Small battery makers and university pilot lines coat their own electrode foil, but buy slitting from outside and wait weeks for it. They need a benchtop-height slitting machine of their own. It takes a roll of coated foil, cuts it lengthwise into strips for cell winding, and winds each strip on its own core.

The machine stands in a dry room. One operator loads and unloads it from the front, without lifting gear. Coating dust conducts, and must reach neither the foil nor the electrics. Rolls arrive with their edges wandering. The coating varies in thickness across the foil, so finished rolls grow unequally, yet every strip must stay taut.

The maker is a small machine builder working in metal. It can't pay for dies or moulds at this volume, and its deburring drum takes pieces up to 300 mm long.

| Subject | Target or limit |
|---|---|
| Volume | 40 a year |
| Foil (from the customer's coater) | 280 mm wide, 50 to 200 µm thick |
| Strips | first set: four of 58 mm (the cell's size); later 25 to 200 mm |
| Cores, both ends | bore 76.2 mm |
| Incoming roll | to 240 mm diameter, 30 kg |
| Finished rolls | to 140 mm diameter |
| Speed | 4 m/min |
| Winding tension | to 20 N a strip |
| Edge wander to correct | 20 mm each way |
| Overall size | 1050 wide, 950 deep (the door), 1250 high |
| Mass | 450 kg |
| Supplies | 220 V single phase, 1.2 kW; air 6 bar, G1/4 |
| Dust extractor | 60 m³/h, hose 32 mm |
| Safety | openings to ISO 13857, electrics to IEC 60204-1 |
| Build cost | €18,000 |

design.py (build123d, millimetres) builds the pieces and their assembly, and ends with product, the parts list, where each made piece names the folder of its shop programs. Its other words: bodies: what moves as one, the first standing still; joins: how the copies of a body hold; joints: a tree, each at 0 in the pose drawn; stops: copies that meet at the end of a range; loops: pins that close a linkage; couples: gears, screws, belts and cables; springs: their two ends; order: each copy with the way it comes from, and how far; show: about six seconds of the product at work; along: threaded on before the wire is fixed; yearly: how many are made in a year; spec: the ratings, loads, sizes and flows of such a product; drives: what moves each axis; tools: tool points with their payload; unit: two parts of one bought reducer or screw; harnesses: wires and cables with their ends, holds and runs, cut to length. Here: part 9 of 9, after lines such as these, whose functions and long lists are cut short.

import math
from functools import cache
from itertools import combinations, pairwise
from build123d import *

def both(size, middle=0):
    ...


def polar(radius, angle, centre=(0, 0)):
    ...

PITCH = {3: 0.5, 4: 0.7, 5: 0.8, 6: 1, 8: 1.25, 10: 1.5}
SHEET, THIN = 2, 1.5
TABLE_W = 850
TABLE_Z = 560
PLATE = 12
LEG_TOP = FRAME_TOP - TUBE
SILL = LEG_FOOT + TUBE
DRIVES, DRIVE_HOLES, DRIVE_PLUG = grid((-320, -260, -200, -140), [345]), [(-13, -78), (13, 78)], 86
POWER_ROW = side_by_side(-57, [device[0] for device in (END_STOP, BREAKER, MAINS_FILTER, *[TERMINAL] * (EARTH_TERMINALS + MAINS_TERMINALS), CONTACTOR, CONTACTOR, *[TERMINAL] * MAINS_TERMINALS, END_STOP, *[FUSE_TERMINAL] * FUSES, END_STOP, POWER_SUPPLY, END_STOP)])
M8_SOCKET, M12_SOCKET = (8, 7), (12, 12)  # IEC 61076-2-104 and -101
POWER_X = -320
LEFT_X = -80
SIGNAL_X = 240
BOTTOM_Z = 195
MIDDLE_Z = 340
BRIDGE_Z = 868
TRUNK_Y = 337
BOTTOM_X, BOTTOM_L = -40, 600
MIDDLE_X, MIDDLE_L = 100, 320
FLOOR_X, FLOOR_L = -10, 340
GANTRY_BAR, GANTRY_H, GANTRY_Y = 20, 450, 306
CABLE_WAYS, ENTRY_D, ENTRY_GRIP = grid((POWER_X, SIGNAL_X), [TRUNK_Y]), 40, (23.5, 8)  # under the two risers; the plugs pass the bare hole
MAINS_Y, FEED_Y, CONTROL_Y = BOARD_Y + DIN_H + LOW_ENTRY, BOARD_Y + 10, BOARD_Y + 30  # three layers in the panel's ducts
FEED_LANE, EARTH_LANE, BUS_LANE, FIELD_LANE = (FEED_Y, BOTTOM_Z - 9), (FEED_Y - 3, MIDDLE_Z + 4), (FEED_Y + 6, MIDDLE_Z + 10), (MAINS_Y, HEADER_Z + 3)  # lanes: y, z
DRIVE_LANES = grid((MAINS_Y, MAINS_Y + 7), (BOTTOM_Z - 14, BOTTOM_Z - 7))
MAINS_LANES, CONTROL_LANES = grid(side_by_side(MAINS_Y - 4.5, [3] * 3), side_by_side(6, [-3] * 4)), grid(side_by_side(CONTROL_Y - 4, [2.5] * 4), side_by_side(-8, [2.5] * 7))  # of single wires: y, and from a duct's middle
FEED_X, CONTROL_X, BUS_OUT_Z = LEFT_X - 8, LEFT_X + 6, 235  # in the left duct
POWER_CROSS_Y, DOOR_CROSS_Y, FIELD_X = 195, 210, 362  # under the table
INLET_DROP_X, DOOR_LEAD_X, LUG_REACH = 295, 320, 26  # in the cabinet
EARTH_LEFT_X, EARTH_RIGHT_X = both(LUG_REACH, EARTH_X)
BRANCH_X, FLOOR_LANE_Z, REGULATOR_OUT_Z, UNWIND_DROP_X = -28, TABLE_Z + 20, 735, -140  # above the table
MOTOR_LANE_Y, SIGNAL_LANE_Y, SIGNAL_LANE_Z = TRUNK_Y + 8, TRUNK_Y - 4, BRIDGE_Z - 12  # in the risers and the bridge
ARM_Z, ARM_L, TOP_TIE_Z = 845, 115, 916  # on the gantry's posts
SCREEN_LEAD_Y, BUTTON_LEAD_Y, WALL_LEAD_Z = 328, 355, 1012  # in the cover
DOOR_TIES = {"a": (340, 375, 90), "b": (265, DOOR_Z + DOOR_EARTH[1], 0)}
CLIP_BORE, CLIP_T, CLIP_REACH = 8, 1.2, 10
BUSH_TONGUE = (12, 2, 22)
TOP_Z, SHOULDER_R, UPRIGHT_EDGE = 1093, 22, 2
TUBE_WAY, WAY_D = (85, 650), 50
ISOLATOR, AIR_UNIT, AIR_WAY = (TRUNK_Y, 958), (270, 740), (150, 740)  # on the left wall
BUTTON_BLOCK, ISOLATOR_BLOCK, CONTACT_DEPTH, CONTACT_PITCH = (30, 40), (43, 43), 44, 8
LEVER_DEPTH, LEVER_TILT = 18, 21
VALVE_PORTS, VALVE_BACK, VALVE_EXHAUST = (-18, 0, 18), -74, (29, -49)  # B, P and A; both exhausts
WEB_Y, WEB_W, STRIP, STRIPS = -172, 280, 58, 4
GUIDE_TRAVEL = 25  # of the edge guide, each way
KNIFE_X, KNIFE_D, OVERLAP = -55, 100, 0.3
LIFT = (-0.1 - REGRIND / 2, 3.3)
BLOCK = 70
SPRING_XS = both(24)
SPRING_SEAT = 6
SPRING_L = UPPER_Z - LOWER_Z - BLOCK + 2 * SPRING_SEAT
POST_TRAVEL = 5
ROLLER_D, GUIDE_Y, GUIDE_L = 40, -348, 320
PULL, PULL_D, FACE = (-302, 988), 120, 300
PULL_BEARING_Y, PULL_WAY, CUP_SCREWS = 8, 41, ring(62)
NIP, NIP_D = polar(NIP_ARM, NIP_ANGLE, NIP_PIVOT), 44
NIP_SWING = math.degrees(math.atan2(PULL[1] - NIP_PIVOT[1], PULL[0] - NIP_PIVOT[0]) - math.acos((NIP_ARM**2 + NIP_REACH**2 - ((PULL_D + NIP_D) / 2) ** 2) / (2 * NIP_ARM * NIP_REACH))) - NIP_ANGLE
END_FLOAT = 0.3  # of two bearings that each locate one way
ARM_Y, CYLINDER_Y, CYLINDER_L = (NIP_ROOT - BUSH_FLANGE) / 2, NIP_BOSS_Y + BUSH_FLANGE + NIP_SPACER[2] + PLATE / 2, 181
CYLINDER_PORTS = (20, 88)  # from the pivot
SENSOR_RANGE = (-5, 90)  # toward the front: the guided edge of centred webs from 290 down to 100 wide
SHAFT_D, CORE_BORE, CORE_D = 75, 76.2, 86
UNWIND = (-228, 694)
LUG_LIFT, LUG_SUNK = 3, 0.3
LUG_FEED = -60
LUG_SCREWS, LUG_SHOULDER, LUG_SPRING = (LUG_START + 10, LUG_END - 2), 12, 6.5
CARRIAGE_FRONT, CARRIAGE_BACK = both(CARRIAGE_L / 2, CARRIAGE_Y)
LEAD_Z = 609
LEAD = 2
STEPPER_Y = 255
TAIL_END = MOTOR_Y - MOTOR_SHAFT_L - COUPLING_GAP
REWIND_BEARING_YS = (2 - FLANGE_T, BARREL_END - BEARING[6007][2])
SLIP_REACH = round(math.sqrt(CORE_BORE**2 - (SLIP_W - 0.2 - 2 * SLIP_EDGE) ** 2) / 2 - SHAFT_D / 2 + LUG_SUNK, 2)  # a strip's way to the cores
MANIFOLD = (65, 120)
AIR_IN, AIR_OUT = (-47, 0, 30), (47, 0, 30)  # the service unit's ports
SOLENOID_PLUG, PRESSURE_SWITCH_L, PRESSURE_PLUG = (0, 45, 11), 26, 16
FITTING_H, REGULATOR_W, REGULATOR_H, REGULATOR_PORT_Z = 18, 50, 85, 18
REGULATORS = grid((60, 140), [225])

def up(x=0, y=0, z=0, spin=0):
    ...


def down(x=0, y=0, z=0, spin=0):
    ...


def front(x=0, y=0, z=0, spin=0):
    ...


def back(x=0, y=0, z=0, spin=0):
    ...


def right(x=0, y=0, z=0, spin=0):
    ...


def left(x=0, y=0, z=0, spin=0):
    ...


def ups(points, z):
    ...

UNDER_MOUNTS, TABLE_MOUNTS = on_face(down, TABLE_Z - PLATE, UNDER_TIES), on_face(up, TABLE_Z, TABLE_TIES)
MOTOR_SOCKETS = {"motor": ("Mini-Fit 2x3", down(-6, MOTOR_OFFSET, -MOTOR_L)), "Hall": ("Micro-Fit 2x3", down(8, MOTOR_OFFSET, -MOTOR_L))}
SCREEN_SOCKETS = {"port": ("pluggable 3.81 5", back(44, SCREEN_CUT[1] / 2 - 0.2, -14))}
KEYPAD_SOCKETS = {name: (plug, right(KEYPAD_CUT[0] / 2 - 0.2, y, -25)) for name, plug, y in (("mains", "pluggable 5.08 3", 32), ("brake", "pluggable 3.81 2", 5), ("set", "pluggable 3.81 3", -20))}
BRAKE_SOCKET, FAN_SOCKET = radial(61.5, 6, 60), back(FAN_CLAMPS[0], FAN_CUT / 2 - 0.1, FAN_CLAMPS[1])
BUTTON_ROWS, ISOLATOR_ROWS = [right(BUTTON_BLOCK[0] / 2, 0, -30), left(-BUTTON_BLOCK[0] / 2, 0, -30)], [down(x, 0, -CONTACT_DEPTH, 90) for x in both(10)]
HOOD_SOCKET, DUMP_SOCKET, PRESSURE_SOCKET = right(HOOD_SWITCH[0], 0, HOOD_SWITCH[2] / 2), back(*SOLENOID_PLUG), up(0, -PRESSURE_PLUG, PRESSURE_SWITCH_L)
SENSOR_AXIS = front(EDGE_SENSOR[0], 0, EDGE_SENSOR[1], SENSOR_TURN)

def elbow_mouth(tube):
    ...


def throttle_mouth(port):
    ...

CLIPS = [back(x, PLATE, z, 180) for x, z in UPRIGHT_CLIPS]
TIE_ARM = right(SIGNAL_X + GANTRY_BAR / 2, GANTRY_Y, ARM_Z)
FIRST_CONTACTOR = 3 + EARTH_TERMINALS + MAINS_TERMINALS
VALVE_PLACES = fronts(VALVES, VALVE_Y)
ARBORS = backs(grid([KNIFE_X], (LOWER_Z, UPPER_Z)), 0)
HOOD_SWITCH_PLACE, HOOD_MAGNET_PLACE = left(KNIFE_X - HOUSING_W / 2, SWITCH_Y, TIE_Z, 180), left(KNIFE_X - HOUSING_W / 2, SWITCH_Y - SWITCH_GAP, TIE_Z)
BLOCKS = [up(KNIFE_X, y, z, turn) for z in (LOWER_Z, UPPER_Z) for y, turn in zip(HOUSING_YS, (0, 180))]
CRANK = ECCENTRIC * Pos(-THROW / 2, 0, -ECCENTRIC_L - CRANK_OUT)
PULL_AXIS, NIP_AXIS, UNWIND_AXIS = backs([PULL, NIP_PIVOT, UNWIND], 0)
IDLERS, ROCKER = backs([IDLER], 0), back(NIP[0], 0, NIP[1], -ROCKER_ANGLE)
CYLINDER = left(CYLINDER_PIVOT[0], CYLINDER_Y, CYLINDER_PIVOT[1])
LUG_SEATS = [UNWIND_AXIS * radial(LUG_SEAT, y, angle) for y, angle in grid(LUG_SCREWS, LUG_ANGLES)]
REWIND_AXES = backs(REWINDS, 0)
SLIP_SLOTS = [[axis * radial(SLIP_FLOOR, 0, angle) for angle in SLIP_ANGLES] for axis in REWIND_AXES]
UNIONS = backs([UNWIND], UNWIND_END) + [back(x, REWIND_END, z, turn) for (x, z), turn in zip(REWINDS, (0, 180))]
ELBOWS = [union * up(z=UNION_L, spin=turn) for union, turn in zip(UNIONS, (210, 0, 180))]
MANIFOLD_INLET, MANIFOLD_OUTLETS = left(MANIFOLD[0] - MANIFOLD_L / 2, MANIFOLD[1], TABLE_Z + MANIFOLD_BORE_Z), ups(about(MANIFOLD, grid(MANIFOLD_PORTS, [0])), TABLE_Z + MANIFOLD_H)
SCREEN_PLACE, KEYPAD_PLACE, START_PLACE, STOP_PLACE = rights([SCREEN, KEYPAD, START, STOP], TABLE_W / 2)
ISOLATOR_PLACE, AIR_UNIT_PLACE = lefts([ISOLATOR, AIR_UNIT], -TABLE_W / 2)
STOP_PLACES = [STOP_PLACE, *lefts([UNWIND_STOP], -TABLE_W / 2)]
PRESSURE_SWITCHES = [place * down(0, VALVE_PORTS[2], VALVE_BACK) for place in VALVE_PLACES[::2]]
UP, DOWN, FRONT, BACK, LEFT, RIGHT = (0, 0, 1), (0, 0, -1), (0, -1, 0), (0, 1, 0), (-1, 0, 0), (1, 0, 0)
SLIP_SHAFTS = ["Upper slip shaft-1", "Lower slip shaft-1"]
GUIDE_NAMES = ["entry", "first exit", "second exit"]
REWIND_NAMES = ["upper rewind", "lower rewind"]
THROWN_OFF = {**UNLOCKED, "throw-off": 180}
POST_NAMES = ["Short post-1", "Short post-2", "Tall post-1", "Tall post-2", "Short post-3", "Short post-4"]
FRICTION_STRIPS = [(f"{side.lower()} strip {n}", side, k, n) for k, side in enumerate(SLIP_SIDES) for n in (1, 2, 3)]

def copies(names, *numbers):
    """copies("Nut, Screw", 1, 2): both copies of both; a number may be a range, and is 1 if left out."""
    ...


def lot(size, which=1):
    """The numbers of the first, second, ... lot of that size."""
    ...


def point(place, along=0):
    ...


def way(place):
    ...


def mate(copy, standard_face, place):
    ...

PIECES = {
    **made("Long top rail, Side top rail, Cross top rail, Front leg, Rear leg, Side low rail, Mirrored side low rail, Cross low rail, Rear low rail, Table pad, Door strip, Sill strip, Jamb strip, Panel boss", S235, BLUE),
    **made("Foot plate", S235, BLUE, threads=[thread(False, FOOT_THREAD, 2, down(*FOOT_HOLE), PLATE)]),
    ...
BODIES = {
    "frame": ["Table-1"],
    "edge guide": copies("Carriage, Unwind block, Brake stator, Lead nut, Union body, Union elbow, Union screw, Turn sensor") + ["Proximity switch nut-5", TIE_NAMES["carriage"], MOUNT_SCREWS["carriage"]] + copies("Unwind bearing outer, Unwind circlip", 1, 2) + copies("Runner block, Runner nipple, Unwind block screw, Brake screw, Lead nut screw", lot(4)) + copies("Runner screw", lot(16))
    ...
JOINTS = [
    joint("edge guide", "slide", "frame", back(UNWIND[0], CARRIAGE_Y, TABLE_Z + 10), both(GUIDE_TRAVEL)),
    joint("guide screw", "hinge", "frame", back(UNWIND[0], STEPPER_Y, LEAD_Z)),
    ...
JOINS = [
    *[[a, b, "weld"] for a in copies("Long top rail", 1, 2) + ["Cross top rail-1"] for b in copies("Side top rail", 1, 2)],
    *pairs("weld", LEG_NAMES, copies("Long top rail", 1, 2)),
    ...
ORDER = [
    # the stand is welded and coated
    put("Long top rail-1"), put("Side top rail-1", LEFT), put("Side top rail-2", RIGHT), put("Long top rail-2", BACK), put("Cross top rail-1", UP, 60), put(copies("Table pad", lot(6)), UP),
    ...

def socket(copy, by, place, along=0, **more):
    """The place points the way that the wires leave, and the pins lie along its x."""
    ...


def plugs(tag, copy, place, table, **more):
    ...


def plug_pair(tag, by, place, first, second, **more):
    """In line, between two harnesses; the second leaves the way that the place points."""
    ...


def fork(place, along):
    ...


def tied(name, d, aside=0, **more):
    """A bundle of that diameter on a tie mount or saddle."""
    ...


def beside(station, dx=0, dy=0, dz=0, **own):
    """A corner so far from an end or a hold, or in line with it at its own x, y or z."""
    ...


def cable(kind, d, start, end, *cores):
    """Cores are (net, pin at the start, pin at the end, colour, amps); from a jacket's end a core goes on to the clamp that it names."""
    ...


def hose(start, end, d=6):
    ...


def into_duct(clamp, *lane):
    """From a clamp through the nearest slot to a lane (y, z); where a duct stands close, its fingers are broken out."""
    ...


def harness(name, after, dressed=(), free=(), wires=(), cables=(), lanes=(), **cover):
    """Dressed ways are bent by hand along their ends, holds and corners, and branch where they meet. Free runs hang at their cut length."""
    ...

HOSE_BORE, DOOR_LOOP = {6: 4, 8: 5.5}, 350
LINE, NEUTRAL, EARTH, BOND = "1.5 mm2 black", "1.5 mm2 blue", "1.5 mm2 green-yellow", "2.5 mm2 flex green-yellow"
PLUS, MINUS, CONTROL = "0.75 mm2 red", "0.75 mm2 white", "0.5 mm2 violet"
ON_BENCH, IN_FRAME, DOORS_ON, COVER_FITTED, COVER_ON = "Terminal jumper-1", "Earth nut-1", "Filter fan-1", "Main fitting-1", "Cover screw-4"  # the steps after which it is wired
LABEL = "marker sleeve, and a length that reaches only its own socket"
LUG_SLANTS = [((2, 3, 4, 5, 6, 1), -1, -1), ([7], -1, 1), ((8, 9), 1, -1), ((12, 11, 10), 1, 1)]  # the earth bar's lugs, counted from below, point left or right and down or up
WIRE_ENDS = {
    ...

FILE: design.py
    "B9": socket("Hood switch-1", "M8 4", HOOD_SWITCH_PLACE * HOOD_SOCKET, M8_SOCKET[1], keyed=LABEL),
    "Y1": socket("Brake stator-1", "M8 4", UNWIND_AXIS * up(z=CARRIAGE_BACK) * BRAKE_SOCKET, M8_SOCKET[1], keyed=LABEL),
    "Y2": socket("Nip dump valve-1", "M8 3", MANIFOLD_OUTLETS[0] * DUMP_SOCKET, M8_SOCKET[1], keyed=LABEL),
    **{f"Y{k + 2}": socket(f"Slip regulator-{k}", "M12 5", place, M12_SOCKET[1], keyed=LABEL) for k, place in enumerate(ups(REGULATORS, TABLE_Z + REGULATOR_H), 1)},
    # in the cover
    **{name: socket("Isolator switch-1", "ferrule", ISOLATOR_PLACE * up(z=-SHEET) * row, pitch=CONTACT_PITCH, after=COVER_ON) for name, row in zip(("Q0 in", "Q0 out"), ISOLATOR_ROWS)},
    **{f"S{k}": socket(copy, "ferrule", place * up(z=-SHEET) * BUTTON_ROWS[k == 3], pitch=CONTACT_PITCH) for k, (copy, place) in enumerate(zip(["Start contacts-1", *copies("Emergency stop contacts", 1, 2)], [START_PLACE, *STOP_PLACES]), 1)},
    **plugs("A5", "Touch panel-1", SCREEN_PLACE, SCREEN_SOCKETS), **plugs("A6", "Tension controller-1", KEYPAD_PLACE, KEYPAD_SOCKETS, after=COVER_ON, keyed="coding pins"),
    **plug_pair("X5", "M12 5", up(SIGNAL_X, SCREEN_LEAD_Y, 995), "Signals", "Touch panel", after=COVER_ON, keyed=LABEL), **plug_pair("X6", "Mini-Fit 2x4", up(SIGNAL_X, BUTTON_LEAD_Y, 1020), "Signals", "Buttons", after=COVER_ON),
    # air
    "service unit": socket("Main fitting-1", "fitting", AIR_UNIT_PLACE * right(*AIR_OUT), FITTING_H, after=COVER_ON), "manifold": socket("Main elbow-1", "fitting", MANIFOLD_INLET * elbow_mouth(8), after=IN_FRAME),
    **{f"feed {k}": socket(copy, "fitting", place, FITTING_H) for k, copy, place in zip((1, 3, 4, 2), copies("Nip dump valve, Check valve") + copies("Branch fitting", 1, 2), MANIFOLD_OUTLETS)},
    **{f"V{k} {port}": socket(f"Valve body-{k}", "fitting", place * down(0, y, VALVE_BACK)) for k, place in enumerate(VALVE_PLACES, 1) for port, y in zip("BPA", VALVE_PORTS)},
    **{f"B{k + 4} air": socket(f"Pressure switch-{k}", "fitting", place, PRESSURE_SWITCH_L) for k, place in enumerate(PRESSURE_SWITCHES, 1)},
    **{f"Y{k + 2} {name}": socket(f"Slip regulator-{k}", "fitting", face(x, y, TABLE_Z + REGULATOR_PORT_Z), REGULATOR_W / 2) for k, (x, y) in enumerate(REGULATORS, 1) for name, face in (("in", front), ("out", back))},
    **{name: socket("Nip cylinder-1", "fitting", CYLINDER * throttle_mouth(port)) for name, port in zip(("nip opens", "nip shuts"), CYLINDER_PORTS)},
    **{f"union {k}": socket(f"Union elbow-{k}", "fitting", place * elbow_mouth(6)) for k, place in enumerate(ELBOWS, 1)},
}

# The bundle's diameter at each tie
BUNDLES = {**{f"drive {k}": 12 for k in lot(4)}, "mains": 14, "power 1": 17, "power 2": 20, "left post": 16, "inlet": 7,
           "floor 1a": 10, "floor 1b": 11, "door 1a": 11, "door 1b": 10, "floor 2a": 4, "floor 2b": 5, "door 2a": 5, "door 2b": 4,
           "interlocks 1": 10, "interlocks 2": 10, "field 1": 25, "field 2": 25, "branch 1": 14, "branch 2": 13, "branch 3": 12, "earth leads": 8, "pedestal": 9, "sensors 1": 10, "hood": 5, "sensor loop": 4, "beam": 10, "carriage": 10, "right post": 12,
           "screen 1": 6, "screen 2": 6, **dict.fromkeys(("roof 1", "roof 2", "roof 3", "roof 4", "right wall", "left wall 1", "left wall 2"), 6),
           "nip hoses 1": 12, "nip hoses 2": 12, "unwind hose": 6, **{f"rewind hose {k}": 6 for k in lot(4)}}
BUSH_ROOM = (WAY_D - 6) / 2 - BUSH_TONGUE[1]
HOLDS = {
    **{name: tied(name, d, **({"after": DOORS_ON} if name.startswith("door") else {})) for name, d in BUNDLES.items()},
    "sensor lead": tied("sensors 2", 4, -5), "hood lead": tied("sensors 2", 5, 5),
    **{name: {"by": f"Cable entry-{k}", "at": [x, y, TABLE_Z + 2 - ENTRY_GRIP[1] / 2], "along": list(UP)} for k, (name, (x, y)) in enumerate(zip(("power entry", "signal entry"), CABLE_WAYS), 1)},
    **{f"clip {k}": {"by": f"Line clip-{k}", "at": point(clip * Pos(0, CLIP_REACH), CLIP_BORE / 2 + CLIP_T), "along": list(RIGHT)} for k, clip in enumerate(CLIPS, 1)},
    **{f"arm {name}": {"tie": "Tie arm-1", "at": point(TIE_ARM * Pos(*polar(GANTRY_BAR / 2 + 3, angle)), ARM_L - inset), "along": list(RIGHT)} for name, angle, inset in (("top", 90, 8), ("back", 0, 15), ("bottom", -90, 22), ("root", 0, 75))},
    **{f"U{k} mains fork": fork((POWER_ROW[FIRST_CONTACTOR + 1], *lane), RIGHT) for k, lane in enumerate(DRIVE_LANES, 1)},
    "G1 mains fork": fork((MIDDLE_X + MIDDLE_L / 2 - 10, CONTROL_Y + 3, BOTTOM_Z), RIGHT), "G1 minus fork": fork((MIDDLE_X, FEED_Y + 3, MIDDLE_Z), RIGHT),
    "inlet fork": fork((BOTTOM_X + BOTTOM_L / 2 - 10, *FEED_LANE), RIGHT), "drive fork": fork((POWER_X + 30, TRUNK_Y - 45, LEG_TOP - 6), way(UNDER_MOUNTS["power 2"] * right())),
    "riser fork": fork((POWER_X, TRUNK_Y, BRIDGE_Z - 105), UP), "knife fork": fork((UNWIND_DROP_X + 25, MOTOR_LANE_Y, BRIDGE_Z), RIGHT), "rewind fork": fork((SIGNAL_X, MOTOR_LANE_Y, BRIDGE_Z), RIGHT),
    "regulator fork": fork((SIGNAL_X, SIGNAL_LANE_Y, REGULATOR_OUT_Z - 40), UP), "brake fork": fork((SIGNAL_X - 70, SIGNAL_LANE_Y - 8, SIGNAL_LANE_Z), RIGHT),
    "bush hoses": {"tie": "Cable bush-1", "at": [TUBE_WAY[0], 2 * PLATE, TUBE_WAY[1] - BUSH_ROOM + 11], "along": list(BACK)},
    "valve fork": fork((TUBE_WAY[0], -45, TUBE_WAY[1] - BUSH_ROOM + 11), BACK),
    "bush cables": {"tie": "Cable bush-1", "at": [TUBE_WAY[0], 4 - BUSH_TONGUE[2], TUBE_WAY[1] + BUSH_ROOM - 4.5], "along": list(BACK)},
}

MOTOR_CORES = [("U", "black", 0.9), ("V", "brown", 0.9), ("W", "grey", 0.9), ("PE", "green-yellow", 0), ("screen", "grey", 0)]
HALL_CORES = [("+5V", "red", 0.03), ("HU", "yellow", 0.01), ("HV", "green", 0.01), ("HW", "blue", 0.01), ("GND", "black", 0.03), ("screen", "grey", 0)]
BUS_CORES = [("bus B", "A2:B2", "4", "blue"), ("bus A", "A2:A2", "5", "white"), ("bus common", "A2:SG", "8", "brown")]  # on the Modbus pins of an RJ45
SENSOR_CABLE, SCREENED_CABLE = ("3x0.25 PUR sensor cable", 4.3), ("4x0.25 screened cable", 5.3)
ROOF_Z, WALL_X = beside("roof 1")[2], beside("right wall")[0]
LUG_WAYS = {k: [f"PE{k}", beside(f"PE{k}", dx=side * LUG_REACH, dy=3.5 * n, dz=rise * LUG_REACH)] for lugs, side, rise in LUG_SLANTS for n, k in enumerate(lugs)}
FUSE_FORK, EARTH_FORK, STAND_FORKS = beside("F3 in", dx=-4, dy=25, dz=-11), beside("PE12", x=EARTH_RIGHT_X, dy=3, dz=60), [beside("PE8", x=EARTH_RIGHT_X, dz=-60), beside("stand", dx=10, dy=-60, z=SILL + 6)]
FLOOR_FORKS, ARM_FORK = [(x, TRUNK_Y, FLOOR_LANE_Z) for x in (45, BRANCH_X + 35)], (SIGNAL_X, SIGNAL_LANE_Y, ARM_Z - 50)

HARNESSES = [
    # on the control panel
    harness("Panel mains", ON_BENCH, lanes=MAINS_LANES, wires=[
        ("L3", "Z1:L'", "X1:1a", LINE, 4.5), ("N3", "Z1:N'", "X1:2a", NEUTRAL, 4.5), ("PE", "Z1:PE", "XE:3a", EARTH), ("L3", "X1:5a", "K1:1", LINE, 3.6), ("N3", "X1:6a", "K1:3", NEUTRAL, 3.6),
        ("L5", "K2:1", "X2:3a", LINE, 3.6), ("N5", "K2:3", "X2:4a", NEUTRAL, 3.6),
        ("L2", "F1:2", "Z1:L", LINE, 4.5), ("N2", "F1:4", "Z1:N", NEUTRAL, 4.5), ("L4", "K1:2", "K2:2", LINE, 3.6), ("N4", "K1:4", "K2:4", NEUTRAL, 3.6),
        ("L3", "X1:7b", "G1 mains.L", LINE, 0.6), ("N3", "X1:8b", "G1 mains.N", NEUTRAL, 0.6), ("PE", "XE:4b", "G1 mains.PE", EARTH), ("PE", "PE7.1", "XE:2a", EARTH),
        *[wire for k in lot(4) for wire in (("L5", f"X2:{2 * k - 1}b", f"U{k} mains.1", LINE, 0.9), ("N5", f"X2:{2 * k}b", f"U{k} mains.2", NEUTRAL, 0.9), ("PE", f"PE{k + 2}.1", f"U{k} mains.3", EARTH))]], dressed=[
        *[[f"U{k} mains", (x, *lane), f"U{k} mains fork", (*LUG_WAYS[k + 2][1][:2], BOTTOM_Z + 2), *reversed(LUG_WAYS[k + 2])] for k, ((x, _), lane) in enumerate(zip(DRIVES, DRIVE_LANES), 1)],
        ["G1 mains", beside("G1 mains", z=BOTTOM_Z - 20), beside("G1 mains fork", x=POWER_ROW[-2]), "G1 mains fork"],
        [*LUG_WAYS[7], (MIDDLE_X + MIDDLE_L / 2, *EARTH_LANE), *reversed(into_duct("XE:2a", *EARTH_LANE))]]),
    harness("Fuse feeds", ON_BENCH, wires=[("+24V", f"G1 plus.+{k}", f"F{k + 1} in.1", PLUS, amps) for k, amps in ((1, 1.6), (2, 2))], dressed=[
        ["G1 plus", beside("G1 plus", dz=22), beside("G1 plus", x=FUSE_FORK[0], dz=22), (FUSE_FORK[0], beside("G1 plus")[1], FUSE_FORK[2]), FUSE_FORK], *[[FUSE_FORK, fuse] for fuse in ("F2 in", "F3 in")]]),
    harness("Panel control", ON_BENCH, lanes=CONTROL_LANES, wires=[
        ("+24V1", "F2:2", "X3:15b", PLUS, 1.6), ("0V", "G1 minus.-1", "X3:16b", MINUS, 2.7), ("+24V1", "X3:11b", "X3:5b", PLUS, 0.9), ("0V", "G1 minus.-2", "X3:8b", MINUS, 0.9), ("0V>PE", "G1 minus.-3", "XE:4a", EARTH),
        ("+24V1", "X3:1b", "A1:A1", PLUS, 0.5), ("0V", "X3:2b", "A1:A2", MINUS, 0.2), ("+24V1", "X3:3b", "A2:L+", PLUS, 0.3), ("0V", "X3:4b", "A2:M", MINUS, 0.3), ("PE", "XE:1a", "A2:FE", "0.75 mm2 green-yellow"),
        ("+24V1", "X3:9b", "A3:L+", PLUS, 0.1), ("0V", "X3:12b", "A3:M", MINUS, 0.1), ("+24V1", "X3:13b", "A2:1L", PLUS, 0.05), ("0V", "X3:14b", "A2:1M", MINUS, 0.05),
        ("+24V2", "F3:2", "K1:5", PLUS, 2), ("+24V3", "K1:6", "K2:6", PLUS, 2), ("+24V4", "K2:5", "A4:L+", PLUS, 2), ("0V", "X3:10b", "A4:M", MINUS, 2),
        ("K1 coil", "A1:O1", "K1:A1", CONTROL, 0.13), ("K2 coil", "A1:O2", "K2:A1", CONTROL, 0.13), ("0V", "X3:6b", "K2:A2", MINUS, 0.26), ("0V", "K2:A2", "K1:A2", MINUS, 0.13),  # a twin ferrule in K2's A2
        ("mirror 1", "A1:T6", "K1:21", CONTROL, 0.01), ("mirror 2", "K1:22", "K2:22", CONTROL, 0.01), ("mirror 3", "K2:21", "A1:I10", CONTROL, 0.01), ("safe", "A1:O5", "A2:I4", CONTROL, 0.01),
        ("guide", "A2:Q1", "A4:GO", CONTROL, 0.01), ("centre", "A2:Q2", "A4:CE", CONTROL, 0.01), ("guide fault", "A4:ER", "A2:I5", CONTROL, 0.01)],
        cables=[cable("2x2x0.14 twisted-pair data cable, foil screen", 4.5, "bus jacket", "U4 in", *[(*core, 0.05) for core in BUS_CORES])], dressed=[
        ["G1 minus", beside("G1 minus", dz=24), beside("G1 minus fork", x=beside("G1 minus")[0]), "G1 minus fork"],
        ["bus jacket", (CONTROL_X, *BUS_LANE), (CONTROL_X, MAINS_Y + 2, BUS_OUT_Z), (LEFT_X - 42, CONTROL_Y, BUS_OUT_Z - 7), beside("U4 in", dz=-52), "U4 in"]]),
    *[harness(f"Drive bus {k}", ON_BENCH, cables=[cable("Cat6 patch cable", 4.5, f"U{k + 1} out", f"U{k} in", *[(net, pin, pin, colour, 0.05) for net, _, pin, colour in BUS_CORES])],  # U1 ends the bus with its own resistor
              dressed=[[f"U{k + 1} out", beside(f"U{k + 1} out", dz=-52), beside(f"U{k} in", dz=-52), f"U{k} in"]]) for k in lot(3)],

    # in the machine
    harness("Inlet earth", IN_FRAME, wires=[("PE", "X0 earth.1", "PE1.1", EARTH)], dressed=[  # untied, and slacker than live and neutral, so that it lets go last
        ["X0 earth", beside("X0 earth", dx=-32, dz=1.5), beside("X0 earth", dx=-55, dz=1.5), beside("X0 earth", dx=-50, dy=-70, dz=-45), *reversed(LUG_WAYS[1])]]),
    harness("Stand and right door", IN_FRAME, wires=[("PE", "PE8.1", "stand.1", BOND), ("PE", "PE9.1", "door 2.1", BOND)], dressed=[
        *[[*LUG_WAYS[k], STAND_FORKS[0]] for k in (8, 9)], [STAND_FORKS[0], beside("PE8", x=EARTH_RIGHT_X, z=SILL + 6), STAND_FORKS[1], "stand"], [STAND_FORKS[1], beside("floor 2a", dy=-30), "floor 2a", "floor 2b"],
        ["door 2a", beside("door 2a", z=DOOR_TIES["b"][1]), "door 2b", "door 2"]],
        free=[{"via": ["floor 2b", DOOR_LOOP, beside("door 2a", dx=-15, dy=-75, dz=-130), "door 2a"], "cover": "spiral"}]),
    harness("Power", IN_FRAME, wires=[("L1", "F1 in.1", "F1 jacket.1", "1.5 mm2 brown", 4.5), ("N1", "F1 in.3", "F1 jacket.2", NEUTRAL, 4.5), ("PE", "PE2.1", "door 1.1", BOND)], cables=[
        cable("2x1.5 orange mains cable", 6.6, "X0", "Q0 in", ("L0", "L", "1", "brown", 4.5), ("N0", "N", "2", "blue", 4.5)),  # it stays live when the isolator is off
        cable("2x1.5 mains cable", 6.6, "F1 jacket", "Q0 out", ("L1", "1", "1", "brown", 4.5), ("N1", "2", "2", "blue", 4.5)),
        *[cable("3x0.75 flex mains cable", 5.9, "X1 jackets", load, ("L3", f"X1:{2 * k - 1}b", "1", "brown", amps), ("N3", f"X1:{2 * k}b", "2", "blue", amps), ("PE", f"XE:{k}b", "3", "green-yellow", 0)) for k, load, amps in ((1, "M6", 0.1), (2, "A6 mains", 0.2))],
        *[cable(kind, d, f"U{k} {name}", f"M{k} {name}", *[(net if net in ("PE", "screen") else f"M{k} {net}", str(pin), str(pin), colour, amps) for pin, (net, colour, amps) in enumerate(cores, 1)])
          for k in lot(4) for name, kind, d, cores in (("motor", "4x0.75 screened cable", 6.9, MOTOR_CORES), ("Hall", "5x0.14 screened cable", 4.8, HALL_CORES))]], dressed=[
        [*LUG_WAYS[2], (EARTH_LEFT_X, *FEED_LANE), "inlet fork", "X1 jackets", (FEED_X + 48, *FEED_LANE), (POWER_X - 40, *FEED_LANE), beside("floor 1a", x=POWER_X - 35, dy=-60, dz=6), "floor 1a"], ["door 1b", "door 1"],
        [(FEED_X + 48, *FEED_LANE), (FEED_X, *FEED_LANE), (FEED_X, FEED_Y, MIDDLE_Z + 30), "F1 jacket"], ["F1 in", beside("F1 in", y=FEED_Y, z=MIDDLE_Z), (FEED_X, FEED_Y, MIDDLE_Z), (FEED_X, FEED_Y, MIDDLE_Z + 30)],
        ["power entry", "riser fork", "left post"], ["riser fork", (POWER_X, MOTOR_LANE_Y, BRIDGE_Z), "knife fork", "rewind fork"]], free=[
        ["X0", 190, beside("X0", x=INLET_DROP_X + 25), beside("inlet", dy=45, dz=25), "inlet", 135, beside("inlet", y=FEED_Y + 25, dz=12), "inlet fork"],
        ["floor 1a", 85, "floor 1b"], {"via": ["floor 1b", DOOR_LOOP, beside("door 1a", dx=15, dy=-75, dz=-130), "door 1a"], "cover": "spiral"}, ["door 1a", 98, "door 1b", 88, "M6"],
        # under the table
        {"via": ["F1 jacket", 130, "mains", 138, "power 1", 64, "power 2", 100, "drive fork", 90, "power entry"], "cover": "ties"},
        *[[f"U{k} {name}", length, f"drive {k}"] for k in lot(4) for name, length in zip(MOTOR_SOCKETS, (146, 136) if k <= 2 else (125, 121))],
        ["drive 1", 148, "drive fork"], ["drive 2", 142, "drive fork"], ["drive 3", 102, "power 2"], ["drive 4", 91, "power 1"],
        # from the gantry
        ["left post", 81, "Q0 in"], ["left post", 77, "Q0 out"], ["rewind fork", 127, "arm top", 110, "A6 mains"],
        *[[start, length, f"M{k} {name}"] for k, (start, *lengths) in enumerate((("left post", 110, 100), ("knife fork", 140, 148), ("rewind fork", 130, 140), ("rewind fork", 155, 145)), 1) for name, length in zip(MOTOR_SOCKETS, lengths)]]),
    harness("Signals", IN_FRAME, wires=[("PE", f"PE{k}.1", f"{stud}.1", BOND) for k, stud in enumerate(("table", "cover", "service panel"), 10)], cables=[
        cable("4x0.34 screened cable", 5.6, "A4 jackets", "M5 motor", *[(f"M5 {phase}", f"A4:{phase}", str(pin), colour, 1.5) for pin, (phase, colour) in enumerate((("A+", "black"), ("A-", "green"), ("B+", "red"), ("B-", "blue")), 1)]),
        cable("3x0.25 screened cable", 5, "A4 jackets", "X4 socket", ("B1 +24V", "A4:S+", "1", "brown", 0.05), ("screen", "A4:FE", "2", "grey", 0), ("0V", "A4:S-", "3", "blue", 0.05), ("edge", "A4:S", "4", "black", 0.01)),
        *[cable(*SENSOR_CABLE, "A4 jackets", tag, (f"{tag} +24V", f"A4:{clamp}+", "1", "brown", 0.02), ("0V", f"A4:{clamp}-", "3", "blue", 0.02), (net, f"A4:{clamp}", "4", "black", 0.01)) for tag, clamp, net in (("B2", "F", "front limit"), ("B3", "R", "rear limit"))],
        cable("2x2x0.25 screened twisted-pair cable", 5.3, "A2 jackets", "X5 socket", ("screen", "A2:FE2", "5", "grey", 0), ("+24V1", "X3:15a", "1", "brown", 0.2), ("0V", "X3:16a", "3", "blue", 0.2), ("panel A", "A2:A1", "2", "white", 0.05), ("panel B", "A2:B1", "4", "black", 0.05)),
        cable("2x0.25 screened cable", 4.6, "A2 jackets", "A6 set", ("tension", "A2:AO", "1", "white", 0.01), ("tension return", "A2:AG", "2", "brown", 0.01), ("screen", "A2:FE1", "3", "grey", 0)),
        *[cable(*SCREENED_CABLE, "A3 jackets", f"Y{k + 2}", ("+24V1", f"X3:{9 + 2 * k}a", "1", "brown", 0.13), (f"slip {k} set", f"A3:AO{k}", "2", "white", 0.01), ("0V", f"X3:{10 + 2 * k}a", "3", "blue", 0.13),
                (f"slip {k} actual", f"A3:AI{k}", "4", "black", 0.01), ("screen", f"A3:FE{k}", "5", "grey", 0)) for k in (1, 2)],
        cable("3x0.25 PUR chain cable", 4.3, "A3 jackets", "B4", ("+24V1", "X3:9a", "1", "brown", 0.02), ("0V", "X3:10a", "3", "blue", 0.02), ("turns", "A2:I3", "4", "black", 0.01)),
        *[cable(*SENSOR_CABLE, "A3 jackets", f"B{k + 4}", ("+24V1", f"X3:{3 + 2 * k}a", "1", "brown", 0.01), (net, f"A2:I{k}", "4", "black", 0.01)) for k, net in enumerate(("nip pressure", "unwind pressure"), 1)],
        cable(*SENSOR_CABLE, "A1 jackets", "Y2", ("0V", "X3:6a", "3", "blue", 0.09), ("dump valve", "A1:O3", "4", "black", 0.09)),
        *[cable("4x0.25 PUR sensor cable", 4.6, "A1 jackets", f"B{k + 6}", ("+24V1", f"X3:{2 * k - 1}a", "1", "brown", 0.03), (f"door {k} B", f"A1:I{4 + 2 * k}", "2", "white", 0.01), ("0V", f"X3:{2 * k}a", "3", "blue", 0.03),
                (f"door {k} A", f"A1:I{3 + 2 * k}", "4", "black", 0.01)) for k in (1, 2)],
        cable("4x0.25 PUR sensor cable", 4.6, "A1 jackets", "B9", ("hood test A", "A1:T3", "1", "brown", 0.01), ("hood A", "A1:I3", "2", "white", 0.01), ("hood test B", "A1:T4", "3", "blue", 0.01), ("hood B", "A1:I4", "4", "black", 0.01)),
        cable("6x0.25 control cable", 5.6, "A1 jackets", "X6 socket", *[(net, f"A1:{clamp}", str(pin), colour, 0.01) for pin, (net, clamp, colour) in enumerate(
            (("stop A1", "T1", "white"), ("stop A3", "I1", "brown"), ("stop B1", "T2", "green"), ("stop B3", "I2", "yellow"), ("start test", "T5", "grey"), ("start", "I9", "pink")), 1)]),
        cable("2x0.34 PUR chain cable", 4.5, "A6 brake", "Y1", ("brake +", "1", "1", "brown", 0.8), ("brake -", "2", "3", "blue", 0.8))], dressed=[
        # under the table
        ["A1 jackets", "A3 jackets", "A2 jackets", "A4 jackets"],
        *[[*LUG_WAYS[k], EARTH_FORK] for k in (10, 11, 12)], [EARTH_FORK, beside("field 1", dy=-35), "field 1"],
        *[[tag, beside(tag, y=DOOR_CROSS_Y + 40), beside("interlocks 1", x=beside(tag)[0]), "interlocks 1"] for tag in ("B7", "B8")], ["interlocks 1", "interlocks 2", beside("field 1", y=DOOR_CROSS_Y), "field 1"],
        # earth leads, floor duct and table
        ["signal entry", (SIGNAL_X, TRUNK_Y, TABLE_Z + 42), (SIGNAL_X + 30, TRUNK_Y, TABLE_Z + 42), beside("earth leads", dx=-25), "earth leads", "table"], ["earth leads", beside("earth leads", x=beside("cover")[0] - 5), "cover"],
        ["signal entry", (SIGNAL_X, TRUNK_Y, TABLE_Z + 62), (SIGNAL_X - 85, TRUNK_Y, FLOOR_LANE_Z + 4), *FLOOR_FORKS, (FLOOR_X - FLOOR_L / 2 + 40, TRUNK_Y, FLOOR_LANE_Z), beside("M5 motor", y=TRUNK_Y + 4), "M5 motor"],
        [FLOOR_FORKS[0], beside("Y2", y=TRUNK_Y, z=FLOOR_LANE_Z), beside("Y2", y=TRUNK_Y - 45, z=FLOOR_LANE_Z), beside("Y2", dy=50), "Y2"],
        [FLOOR_FORKS[1], (BRANCH_X, TRUNK_Y, FLOOR_LANE_Z), "branch 1", "branch 2", "branch 3"],
        *[[tie, beside(tag, x=BRANCH_X), tag] for tie, tag in (("branch 1", "B3"), ("branch 2", "B2"))],
        # behind the upright
        ["branch 3", beside("branch 3", y=beside("pedestal")[1]), beside("pedestal", z=beside("branch 3")[2]), "pedestal", beside("pedestal", z=beside("bush cables")[2]), beside("bush cables", y=beside("pedestal")[1]), "bush cables"],
        ["branch 3", beside("branch 3", y=beside("sensors 1")[1]), "sensors 1", beside("X4 socket", dz=-47), "X4 socket"],
        ["sensors 1", beside("hood lead", dz=-85), "hood lead", beside("hood lead", y=beside("hood")[1], z=810), beside("hood", dz=-110), "hood"],
        # right riser and bridge
        ["regulator fork", ARM_FORK, "right post", "X5 socket"], ["right post", "X6 socket"],
        ["regulator fork", (SIGNAL_X, SIGNAL_LANE_Y, REGULATOR_OUT_Z), (SIGNAL_X - 35, SIGNAL_LANE_Y, REGULATOR_OUT_Z)],
        *[[(SIGNAL_X - 35, SIGNAL_LANE_Y, REGULATOR_OUT_Z), beside(tag, dx=30, y=SIGNAL_LANE_Y, z=REGULATOR_OUT_Z), beside(tag, z=REGULATOR_OUT_Z), tag] for tag in ("Y3", "Y4")],
        [ARM_FORK, beside("arm bottom", x=SIGNAL_X, y=SIGNAL_LANE_Y), beside("arm bottom", x=SIGNAL_X + 58, y=SIGNAL_LANE_Y), beside("arm bottom", dx=-16), "arm bottom", beside("arm bottom", x=beside("A6 set")[0]), beside("A6 set", dy=28), "A6 set"],
        [ARM_FORK, (SIGNAL_X, SIGNAL_LANE_Y, SIGNAL_LANE_Z), "brake fork", *[beside("brake fork", x=UNWIND_DROP_X, dy=3, z=z) for z in (SIGNAL_LANE_Z, BRIDGE_Z + 45)], beside("beam", z=BRIDGE_Z + 45), "beam"]], free=[
        {"via": ["A4 jackets", 125, "field 1", 70, "field 2", 205, (SIGNAL_X + 42, TRUNK_Y - 22, LEG_TOP), "signal entry", 138, "regulator fork"], "cover": "ties"},
        ["brake fork", 121, "arm root", 60, "arm back", 132, "A6 brake"],
        {"via": ["beam", 370, beside("beam", dy=-60, dz=-220), "carriage"], "cover": "braid"},  # a hanging loop follows the unwind's carriage
        ["carriage", 125, beside("B4", dx=45, dz=45), "B4"], ["carriage", 107, "Y1"],
        {"via": ["earth leads", 300, beside("earth leads", dx=60, dy=-30, dz=80), "service panel"], "cover": "green-yellow sleeve"},  # the panel can be stood aside before its lead is undone
        ["hood", 105, beside("B9", dy=50, dz=-20), "B9"], ["bush cables", 380, (120, -140, 750), "B5"], ["bush cables", 340, (20, -130, 730), "B6"]]),
    harness("Edge sensor", "Bar screw-5", cables=[cable("3x0.14 screened PUR sensor cable", 4, "B1", "X4 plug", ("B1 +24V", "1", "1", "brown", 0.05), ("screen", "2", "2", "grey", 0), ("0V", "3", "3", "blue", 0.05), ("edge", "4", "4", "black", 0.01))],
            free=[["B1", 320, point(SENSOR_AXIS, -60), beside("sensor loop", dx=-95, dy=70), "sensor loop"]],  # its slack lies behind the upright, and slides through the bush
            dressed=[["sensor loop", beside("sensor loop", dx=27), beside("sensor lead", y=beside("sensor loop")[1], z=810), "sensor lead", "X4 plug"]]),

    # in the cover, on the bench
    harness("Buttons", COVER_FITTED, cover="braid", wires=[
        ("stop A1", "X6 plug.1", "S2.1", CONTROL, 0.01), ("stop A2", "S2.2", "S3.1", CONTROL, 0.01), ("stop A3", "S3.2", "X6 plug.2", CONTROL, 0.01),
        ("stop B1", "X6 plug.3", "S2.3", CONTROL, 0.01), ("stop B2", "S2.4", "S3.3", CONTROL, 0.01), ("stop B3", "S3.4", "X6 plug.4", CONTROL, 0.01),
        ("start test", "X6 plug.5", "S1.1", CONTROL, 0.01), ("start", "S1.2", "X6 plug.6", CONTROL, 0.01)], dressed=[
        ["roof 1", beside("X6 plug", z=ROOF_Z), "roof 2", "roof 3", "roof 4", (SHOULDER_R - WALL_X, BUTTON_LEAD_Y, ROOF_Z), (-WALL_X, BUTTON_LEAD_Y, ROOF_Z - SHOULDER_R), (-WALL_X, BUTTON_LEAD_Y, WALL_LEAD_Z),
         "left wall 1", "left wall 2", beside("left wall 2", dy=-25), beside("S3", dy=30), "S3"], ["X6 plug", beside("X6 plug", z=ROOF_Z)],
        ["roof 1", (WALL_X - SHOULDER_R, BUTTON_LEAD_Y, ROOF_Z), (WALL_X, BUTTON_LEAD_Y, ROOF_Z - SHOULDER_R), "right wall"], *[["right wall", beside("right wall", z=beside(tag)[2]), beside(tag, dy=30), tag] for tag in ("S1", "S2")]]),
    harness("Touch panel", COVER_FITTED, cables=[cable("2x2x0.25 screened twisted-pair cable", 5.3, "X5 plug", "A5 port",
        ("+24V1", "1", "1", "brown", 0.2), ("0V", "3", "2", "blue", 0.2), ("screen", "5", "3", "grey", 0), ("panel A", "2", "4", "white", 0.05), ("panel B", "4", "5", "black", 0.05))], dressed=[
        ["X5 plug", beside("X5 plug", z=ROOF_Z), "screen 1", (WALL_X, SCREEN_LEAD_Y, ROOF_Z), (WALL_X, SCREEN_LEAD_Y, WALL_LEAD_Z), "screen 2", beside("A5 port", z=WALL_LEAD_Z), "A5 port"]]),

    # air; in the pedestal each hose is long enough to draw its valve out of the front
    harness("Main hose", "Button screw-19", cables=[hose("service unit", "manifold", 8)], free=[
        ["service unit", 250, (-TABLE_W / 2 - 12, *AIR_WAY), (-TABLE_W / 2 + 15, *AIR_WAY), beside("clip 1", dx=-48, dy=50, dz=-20), "clip 1", 105, "clip 2", 105, "clip 3", 300, beside("manifold", y=30, z=680), "manifold"]]),
    harness("Valve hoses", IN_FRAME, cables=[*[hose(f"feed {k}", f"V{k} P") for k in lot(4)], hose("V1 B", "nip opens"), hose("B5 air", "nip shuts"), hose("B6 air", "union 1"), hose("V2 A", "Y3 in"), hose("V4 A", "Y4 in")], free=[
        ["bush hoses", 70, "valve fork"], *[["valve fork", length, beside(port, dx=dx, y=-130, dz=dz), port] for port, length, dx, dz in (
            ("V1 B", 395, -45, -110), ("V1 P", 400, -45, -110), ("B5 air", 385, -45, -110), ("V2 P", 395, 45, -130), ("V2 A", 400, 45, -130), ("V3 P", 370, 20, 110), ("B6 air", 345, 30, 100), ("V4 P", 365, -15, 115), ("V4 A", 365, 0, 115))],
        *[["bush hoses", length, f"feed {k}"] for k, length in enumerate((140, 120, 125, 120), 1)], *[["bush hoses", length, beside(port, dx=dx, y=MANIFOLD[1], dz=42), port] for port, length, dx in (("Y3 in", 195, 5), ("Y4 in", 205, -5))],
        ["bush hoses", 300, beside("nip hoses 1", dx=70, dz=-110), "nip hoses 1", 138, "nip hoses 2", 72, "nip opens"], ["nip hoses 2", 143, "nip shuts"],
        ["bush hoses", 235, beside("unwind hose", y=110, dz=35), "unwind hose", 305, beside("union 1", dx=130, dy=-20, dz=-60), "union 1"]]),
    harness("Upper slip hose", IN_FRAME, cables=[hose("Y3 out", "union 2")], free=[["Y3 out", 120, "rewind hose 1", 138, "rewind hose 2", 150, "rewind hose 3", 150, "rewind hose 4", 160, "union 2"]]),
    harness("Lower slip hose", IN_FRAME, cables=[hose("Y4 out", "union 3")], free=[["Y4 out", 260, beside("Y4 out", dx=50, dy=25, dz=60), "union 3"]]),
]


# The web: over the idler, through the edge sensor, under and round the nip roller, through the nip, round the pull roller, under the entry roller and up onto the lower knives.
# Strips for the upper rewind go under the first exit roller, those for the lower one over the second; all run onto the top of their cores.
WEB_RUN = 280
TURNS = {"unwind": CORE_D, "idler": ROLLER_D, "pull roller": PULL_D, "nip roller": -NIP_D, "entry roller": -ROLLER_D, "lower arbor": KNIFE_D / 1.05,
         "first exit roller": -ROLLER_D, "second exit roller": ROLLER_D, **dict.fromkeys(REWIND_NAMES, CORE_D / 1.1), **{f"core {n}": -CORE_D / 0.1 for n in lot(STRIPS)}}  # the diameter that runs at the web's speed

product = {
    "name": "Roll-to-roll battery electrode slitting machine",
    "yearly": 40,
    "pieces": PIECES,
    "bodies": BODIES,
    "joins": JOINS,
    "joints": JOINTS,

    "stops": [
        *[{"joint": "edge guide", "at": end, "between": ["Carriage-1", f"Guide stop-{k}"]} for k, end in enumerate(both(GUIDE_TRAVEL), 1)],
        *[{"joint": "sensor setting", "at": end, "between": ["Sensor slide-1", f"Stop pin-{k}"]} for k, end in enumerate(SENSOR_RANGE, 3)],
        {"joint": "knife lift", "at": LIFT[0], "between": ["Upper block-1", "Overlap stop-1"]},
        {"joint": "knife lift", "at": LIFT[1], "between": ["Upper block-1", "Depth screw-1"]},
        *[{"joint": f"{name} height", "at": end, "between": [f"Roller slider-{2 * k + 1}", POST_NAMES[2 * k]]} for k, name in enumerate(GUIDE_NAMES) for end in both(POST_TRAVEL)],
        *[{"joint": f"lug {k}", "at": end, "between": [f"Lug-{k}", other]} for k in lot(3) for end, other in ((0, f"Bladder-{k}"), (LUG_LIFT, "Air shaft-1"))],
        {"joint": "nip", "at": round(NIP_SWING, 2), "between": ["Nip roller-1", "Pull rubber-1"]},
        *[{"joint": "throw-off", "at": end, "between": ["Eccentric lever-1", f"Stop pin-{k}"]} for k, end in enumerate((0, 180), 1)],
        *[{"joint": name, "at": end, "between": [f"{side} friction strip-{n}", other]} for name, side, k, n in FRICTION_STRIPS for end, other in ((0, f"{side} bladder-{n}"), (SLIP_REACH, f"Strip core-{2 * k + 1}"))],
    ],
    "loops": [{"between": ["nip rod", "nip"], "at": point(CYLINDER, CYLINDER_L), "axis": list(BACK)},
              {"between": ["knife shift", "throw-off"], "type": "slot", "at": point(CRANK, 1.5), "axis": list(RIGHT), "along": list(UP)}],
    "couples": [
        {"follows": "guide screw", "drive": "edge guide", "ratio": -360 / LEAD, "between": ["Lead screw-1", "Lead nut-1"], "unit": True},
        {"follows": "upper arbor", "drive": "lower arbor", "ratio": -1, "between": ["Knife gear-2", "Knife gear-1"]},
        {"follows": "knife lift", "drive": "front depth knob", "ratio": 1 / 360, "between": ["Upper block-1", "Depth screw-1"]},
        {"follows": "rear depth knob", "drive": "knife lift", "ratio": 360, "between": ["Depth screw-2", "Upper block-2"]},  # nothing links front and rear knobs, here or on the posts: both are turned alike by hand
        *[couple for k, name in enumerate(GUIDE_NAMES) for couple in (
            {"follows": f"{name} height", "drive": f"{name} front knob", "ratio": PITCH[6] / 360, "between": copies("Roller slider, Post screw", 2 * k + 1)},
            {"follows": f"{name} rear knob", "drive": f"{name} height", "ratio": 360 / PITCH[6], "between": copies("Post screw, Roller slider", 2 * k + 2)})],
        *[{"follows": f"{name} motor", "drive": name, "between": copies("Motor pulley, Shaft pulley", k), "belt": f"Timing belt-{k}"} for k, name in enumerate(REWIND_NAMES, 1)],
    ],
    "springs": [{"copy": f"Block spring-{k}", "from": ["frame", point(seat)], "to": ["knife lift", point(seat, SPRING_L)]}
                for k, seat in enumerate([place * up(x, 0, BLOCK / 2 - SPRING_SEAT) for place in BLOCKS[:2] for x in SPRING_XS], 1)]
    + [{"copy": f"Lug spring-{k}", "from": ["unwind", point(seat, LUG_SPRING)], "to": [f"lug {(k + 1) // 2}", point(seat)]} for k, seat in enumerate(LUG_SEATS, 1)],
    "drives": [
        {"joint": "edge guide", "by": copies("Guide motor, Lead screw"), "rated": 260, "peak": 300, "speed": 10, "brake": False},
        {"joint": "pull roller", "by": copies("Line gearmotor, Line gearmotor shaft", 1), "rated": 30, "peak": 40, "speed": 90, "brake": False},
        {"joint": "lower arbor", "by": copies("Line gearmotor, Line gearmotor shaft", 2), "rated": 30, "peak": 40, "speed": 90, "brake": False},
        {"joint": "nip", "by": copies("Nip cylinder, Nip cylinder rod"), "rated": 12.5, "peak": 14.5, "speed": 30, "brake": False},
        *[{"joint": name, "by": copies("Rewind gearmotor, Rewind gearmotor shaft", k), "rated": 12, "peak": 15, "speed": 108, "brake": False} for k, name in enumerate(REWIND_NAMES, 1)],  # the drive's current limit is set to what the belt bears
    ],
    "tools": [{"on": "Air shaft-1", "at": point(UNWIND_AXIS, WEB_Y), "payload_kg": 35}, *[{"on": shaft, "at": point(axis, WEB_Y), "payload_kg": 10} for shaft, axis in zip(SLIP_SHAFTS, REWIND_AXES)]],
    "harnesses": HARNESSES,
    "order": ORDER,
    "show": [
        {"move": {**{f"valve lever {k}": 2 * LEVER_TILT for k in lot(4)}, **{f"lug {k}": LUG_LIFT for k in lot(3)}, **{name: SLIP_REACH for name, *_ in FRICTION_STRIPS}, **THROWN_OFF, "edge guide": -GUIDE_TRAVEL}, "seconds": 0.7},
        {"move": {"front depth knob": 720, "first exit front knob": -360, "edge guide": 10}, "seconds": 0.7},
        {"move": {"front depth knob": 0}, "seconds": 0.6},
        {"move": {**dict.fromkeys(THROWN_OFF, 0), "start": -4}, "seconds": 0.5},
        {"move": {"start": 0, "nip": round(NIP_SWING, 2)}, "seconds": 0.4},
        {"move": {**{name: round(360 * WEB_RUN / (math.pi * d)) for name, d in TURNS.items()}, "edge guide": 0}, "seconds": 4.2, "steady": True},
    ],
    "spec": {
        "grams": 365000,
        "size": [945, 860, 1110],
        "volts": 220,
        "watts": 1000,
        "mates": [
            mate("Air service unit-1", "G1/4 port", AIR_UNIT_PLACE * left(*AIR_IN)),
            mate("Manifold-1", "G1/4 port", MANIFOLD_INLET),
            mate("Manifold-1", "G1/8 port", MANIFOLD_OUTLETS[0]),
            mate("Upper slip shaft-1", "G1/4 port", UNIONS[1]),
            mate("Cover-1", "22 hole", STOP_PLACE),
            mate("Stepper bracket-1", "NEMA 17 mount", back(UNWIND[0], STEPPER_Y, LEAD_Z)),
            mate("Rewind housing-1", "housing seat 6007", REWIND_AXES[0] * up(z=REWIND_BEARING_YS[1] - END_FLOAT)),
            mate("Pull shaft-1", "shaft seat 6005", PULL_AXIS * up(z=PULL_BEARING_Y)),
            ["Table-1", "rail bed 15"],
            ["Carriage-1", "flange block 15 table"],
            mate("Pull shaft-1", "keyed shaft 20", PULL_AXIS * up(z=TAIL_END)),
            ["Knife gear-1", "keyed hub 25"],
        ],
        "work": [
            {"drive": "edge guide", "by": "motor", "out": "edge guide", "travel": 2 * GUIDE_TRAVEL, "newtons": 100, "rated": 260},
            {"drive": "lower arbor", "by": "motor", "out": "upper arbor", "travel": 360, "newtons": 10000, "rated": 30000},
            {"drive": "front depth knob", "by": "hand", "out": "knife lift", "travel": LIFT[1] - LIFT[0], "newtons": 300},
            {"drive": "entry front knob", "by": "hand", "out": "entry height", "travel": 2 * POST_TRAVEL, "newtons": 100},
        ],
        "loads": [
            {"on": "Air shaft-1", "newtons": 350, "way": list(DOWN), "at": point(UNWIND_AXIS, WEB_Y)},
            *[{"on": shaft, "newtons": 150, "way": list(DOWN), "at": point(axis, WEB_Y)} for shaft, axis in zip(SLIP_SHAFTS, REWIND_AXES)],
            {"on": "Idler roller-1", "newtons": 100, "way": list(RIGHT), "at": point(IDLERS[0], WEB_Y)},
            {"on": "Lower arbor-1", "newtons": 500, "way": list(DOWN), "at": point(ARBORS[0], WEB_Y)},
            {"joint": "lower arbor", "newton_metres": 30},
            {"in": "Manifold-1", "bar": 6},
        ],
        "flows": [
            {"of": "air", "bar": 6, "in": point(MANIFOLD_INLET * elbow_mouth(8), -3), "out": point(MANIFOLD_OUTLETS[-1], 10), "bore": 4},
            {"of": "air", "bar": 4, "in": point(ELBOWS[1] * elbow_mouth(6), -3), "out": point(SLIP_SLOTS[0][0] * Pos(0, LUG_FEED), -12), "bore": 3},
        ],
    },
}
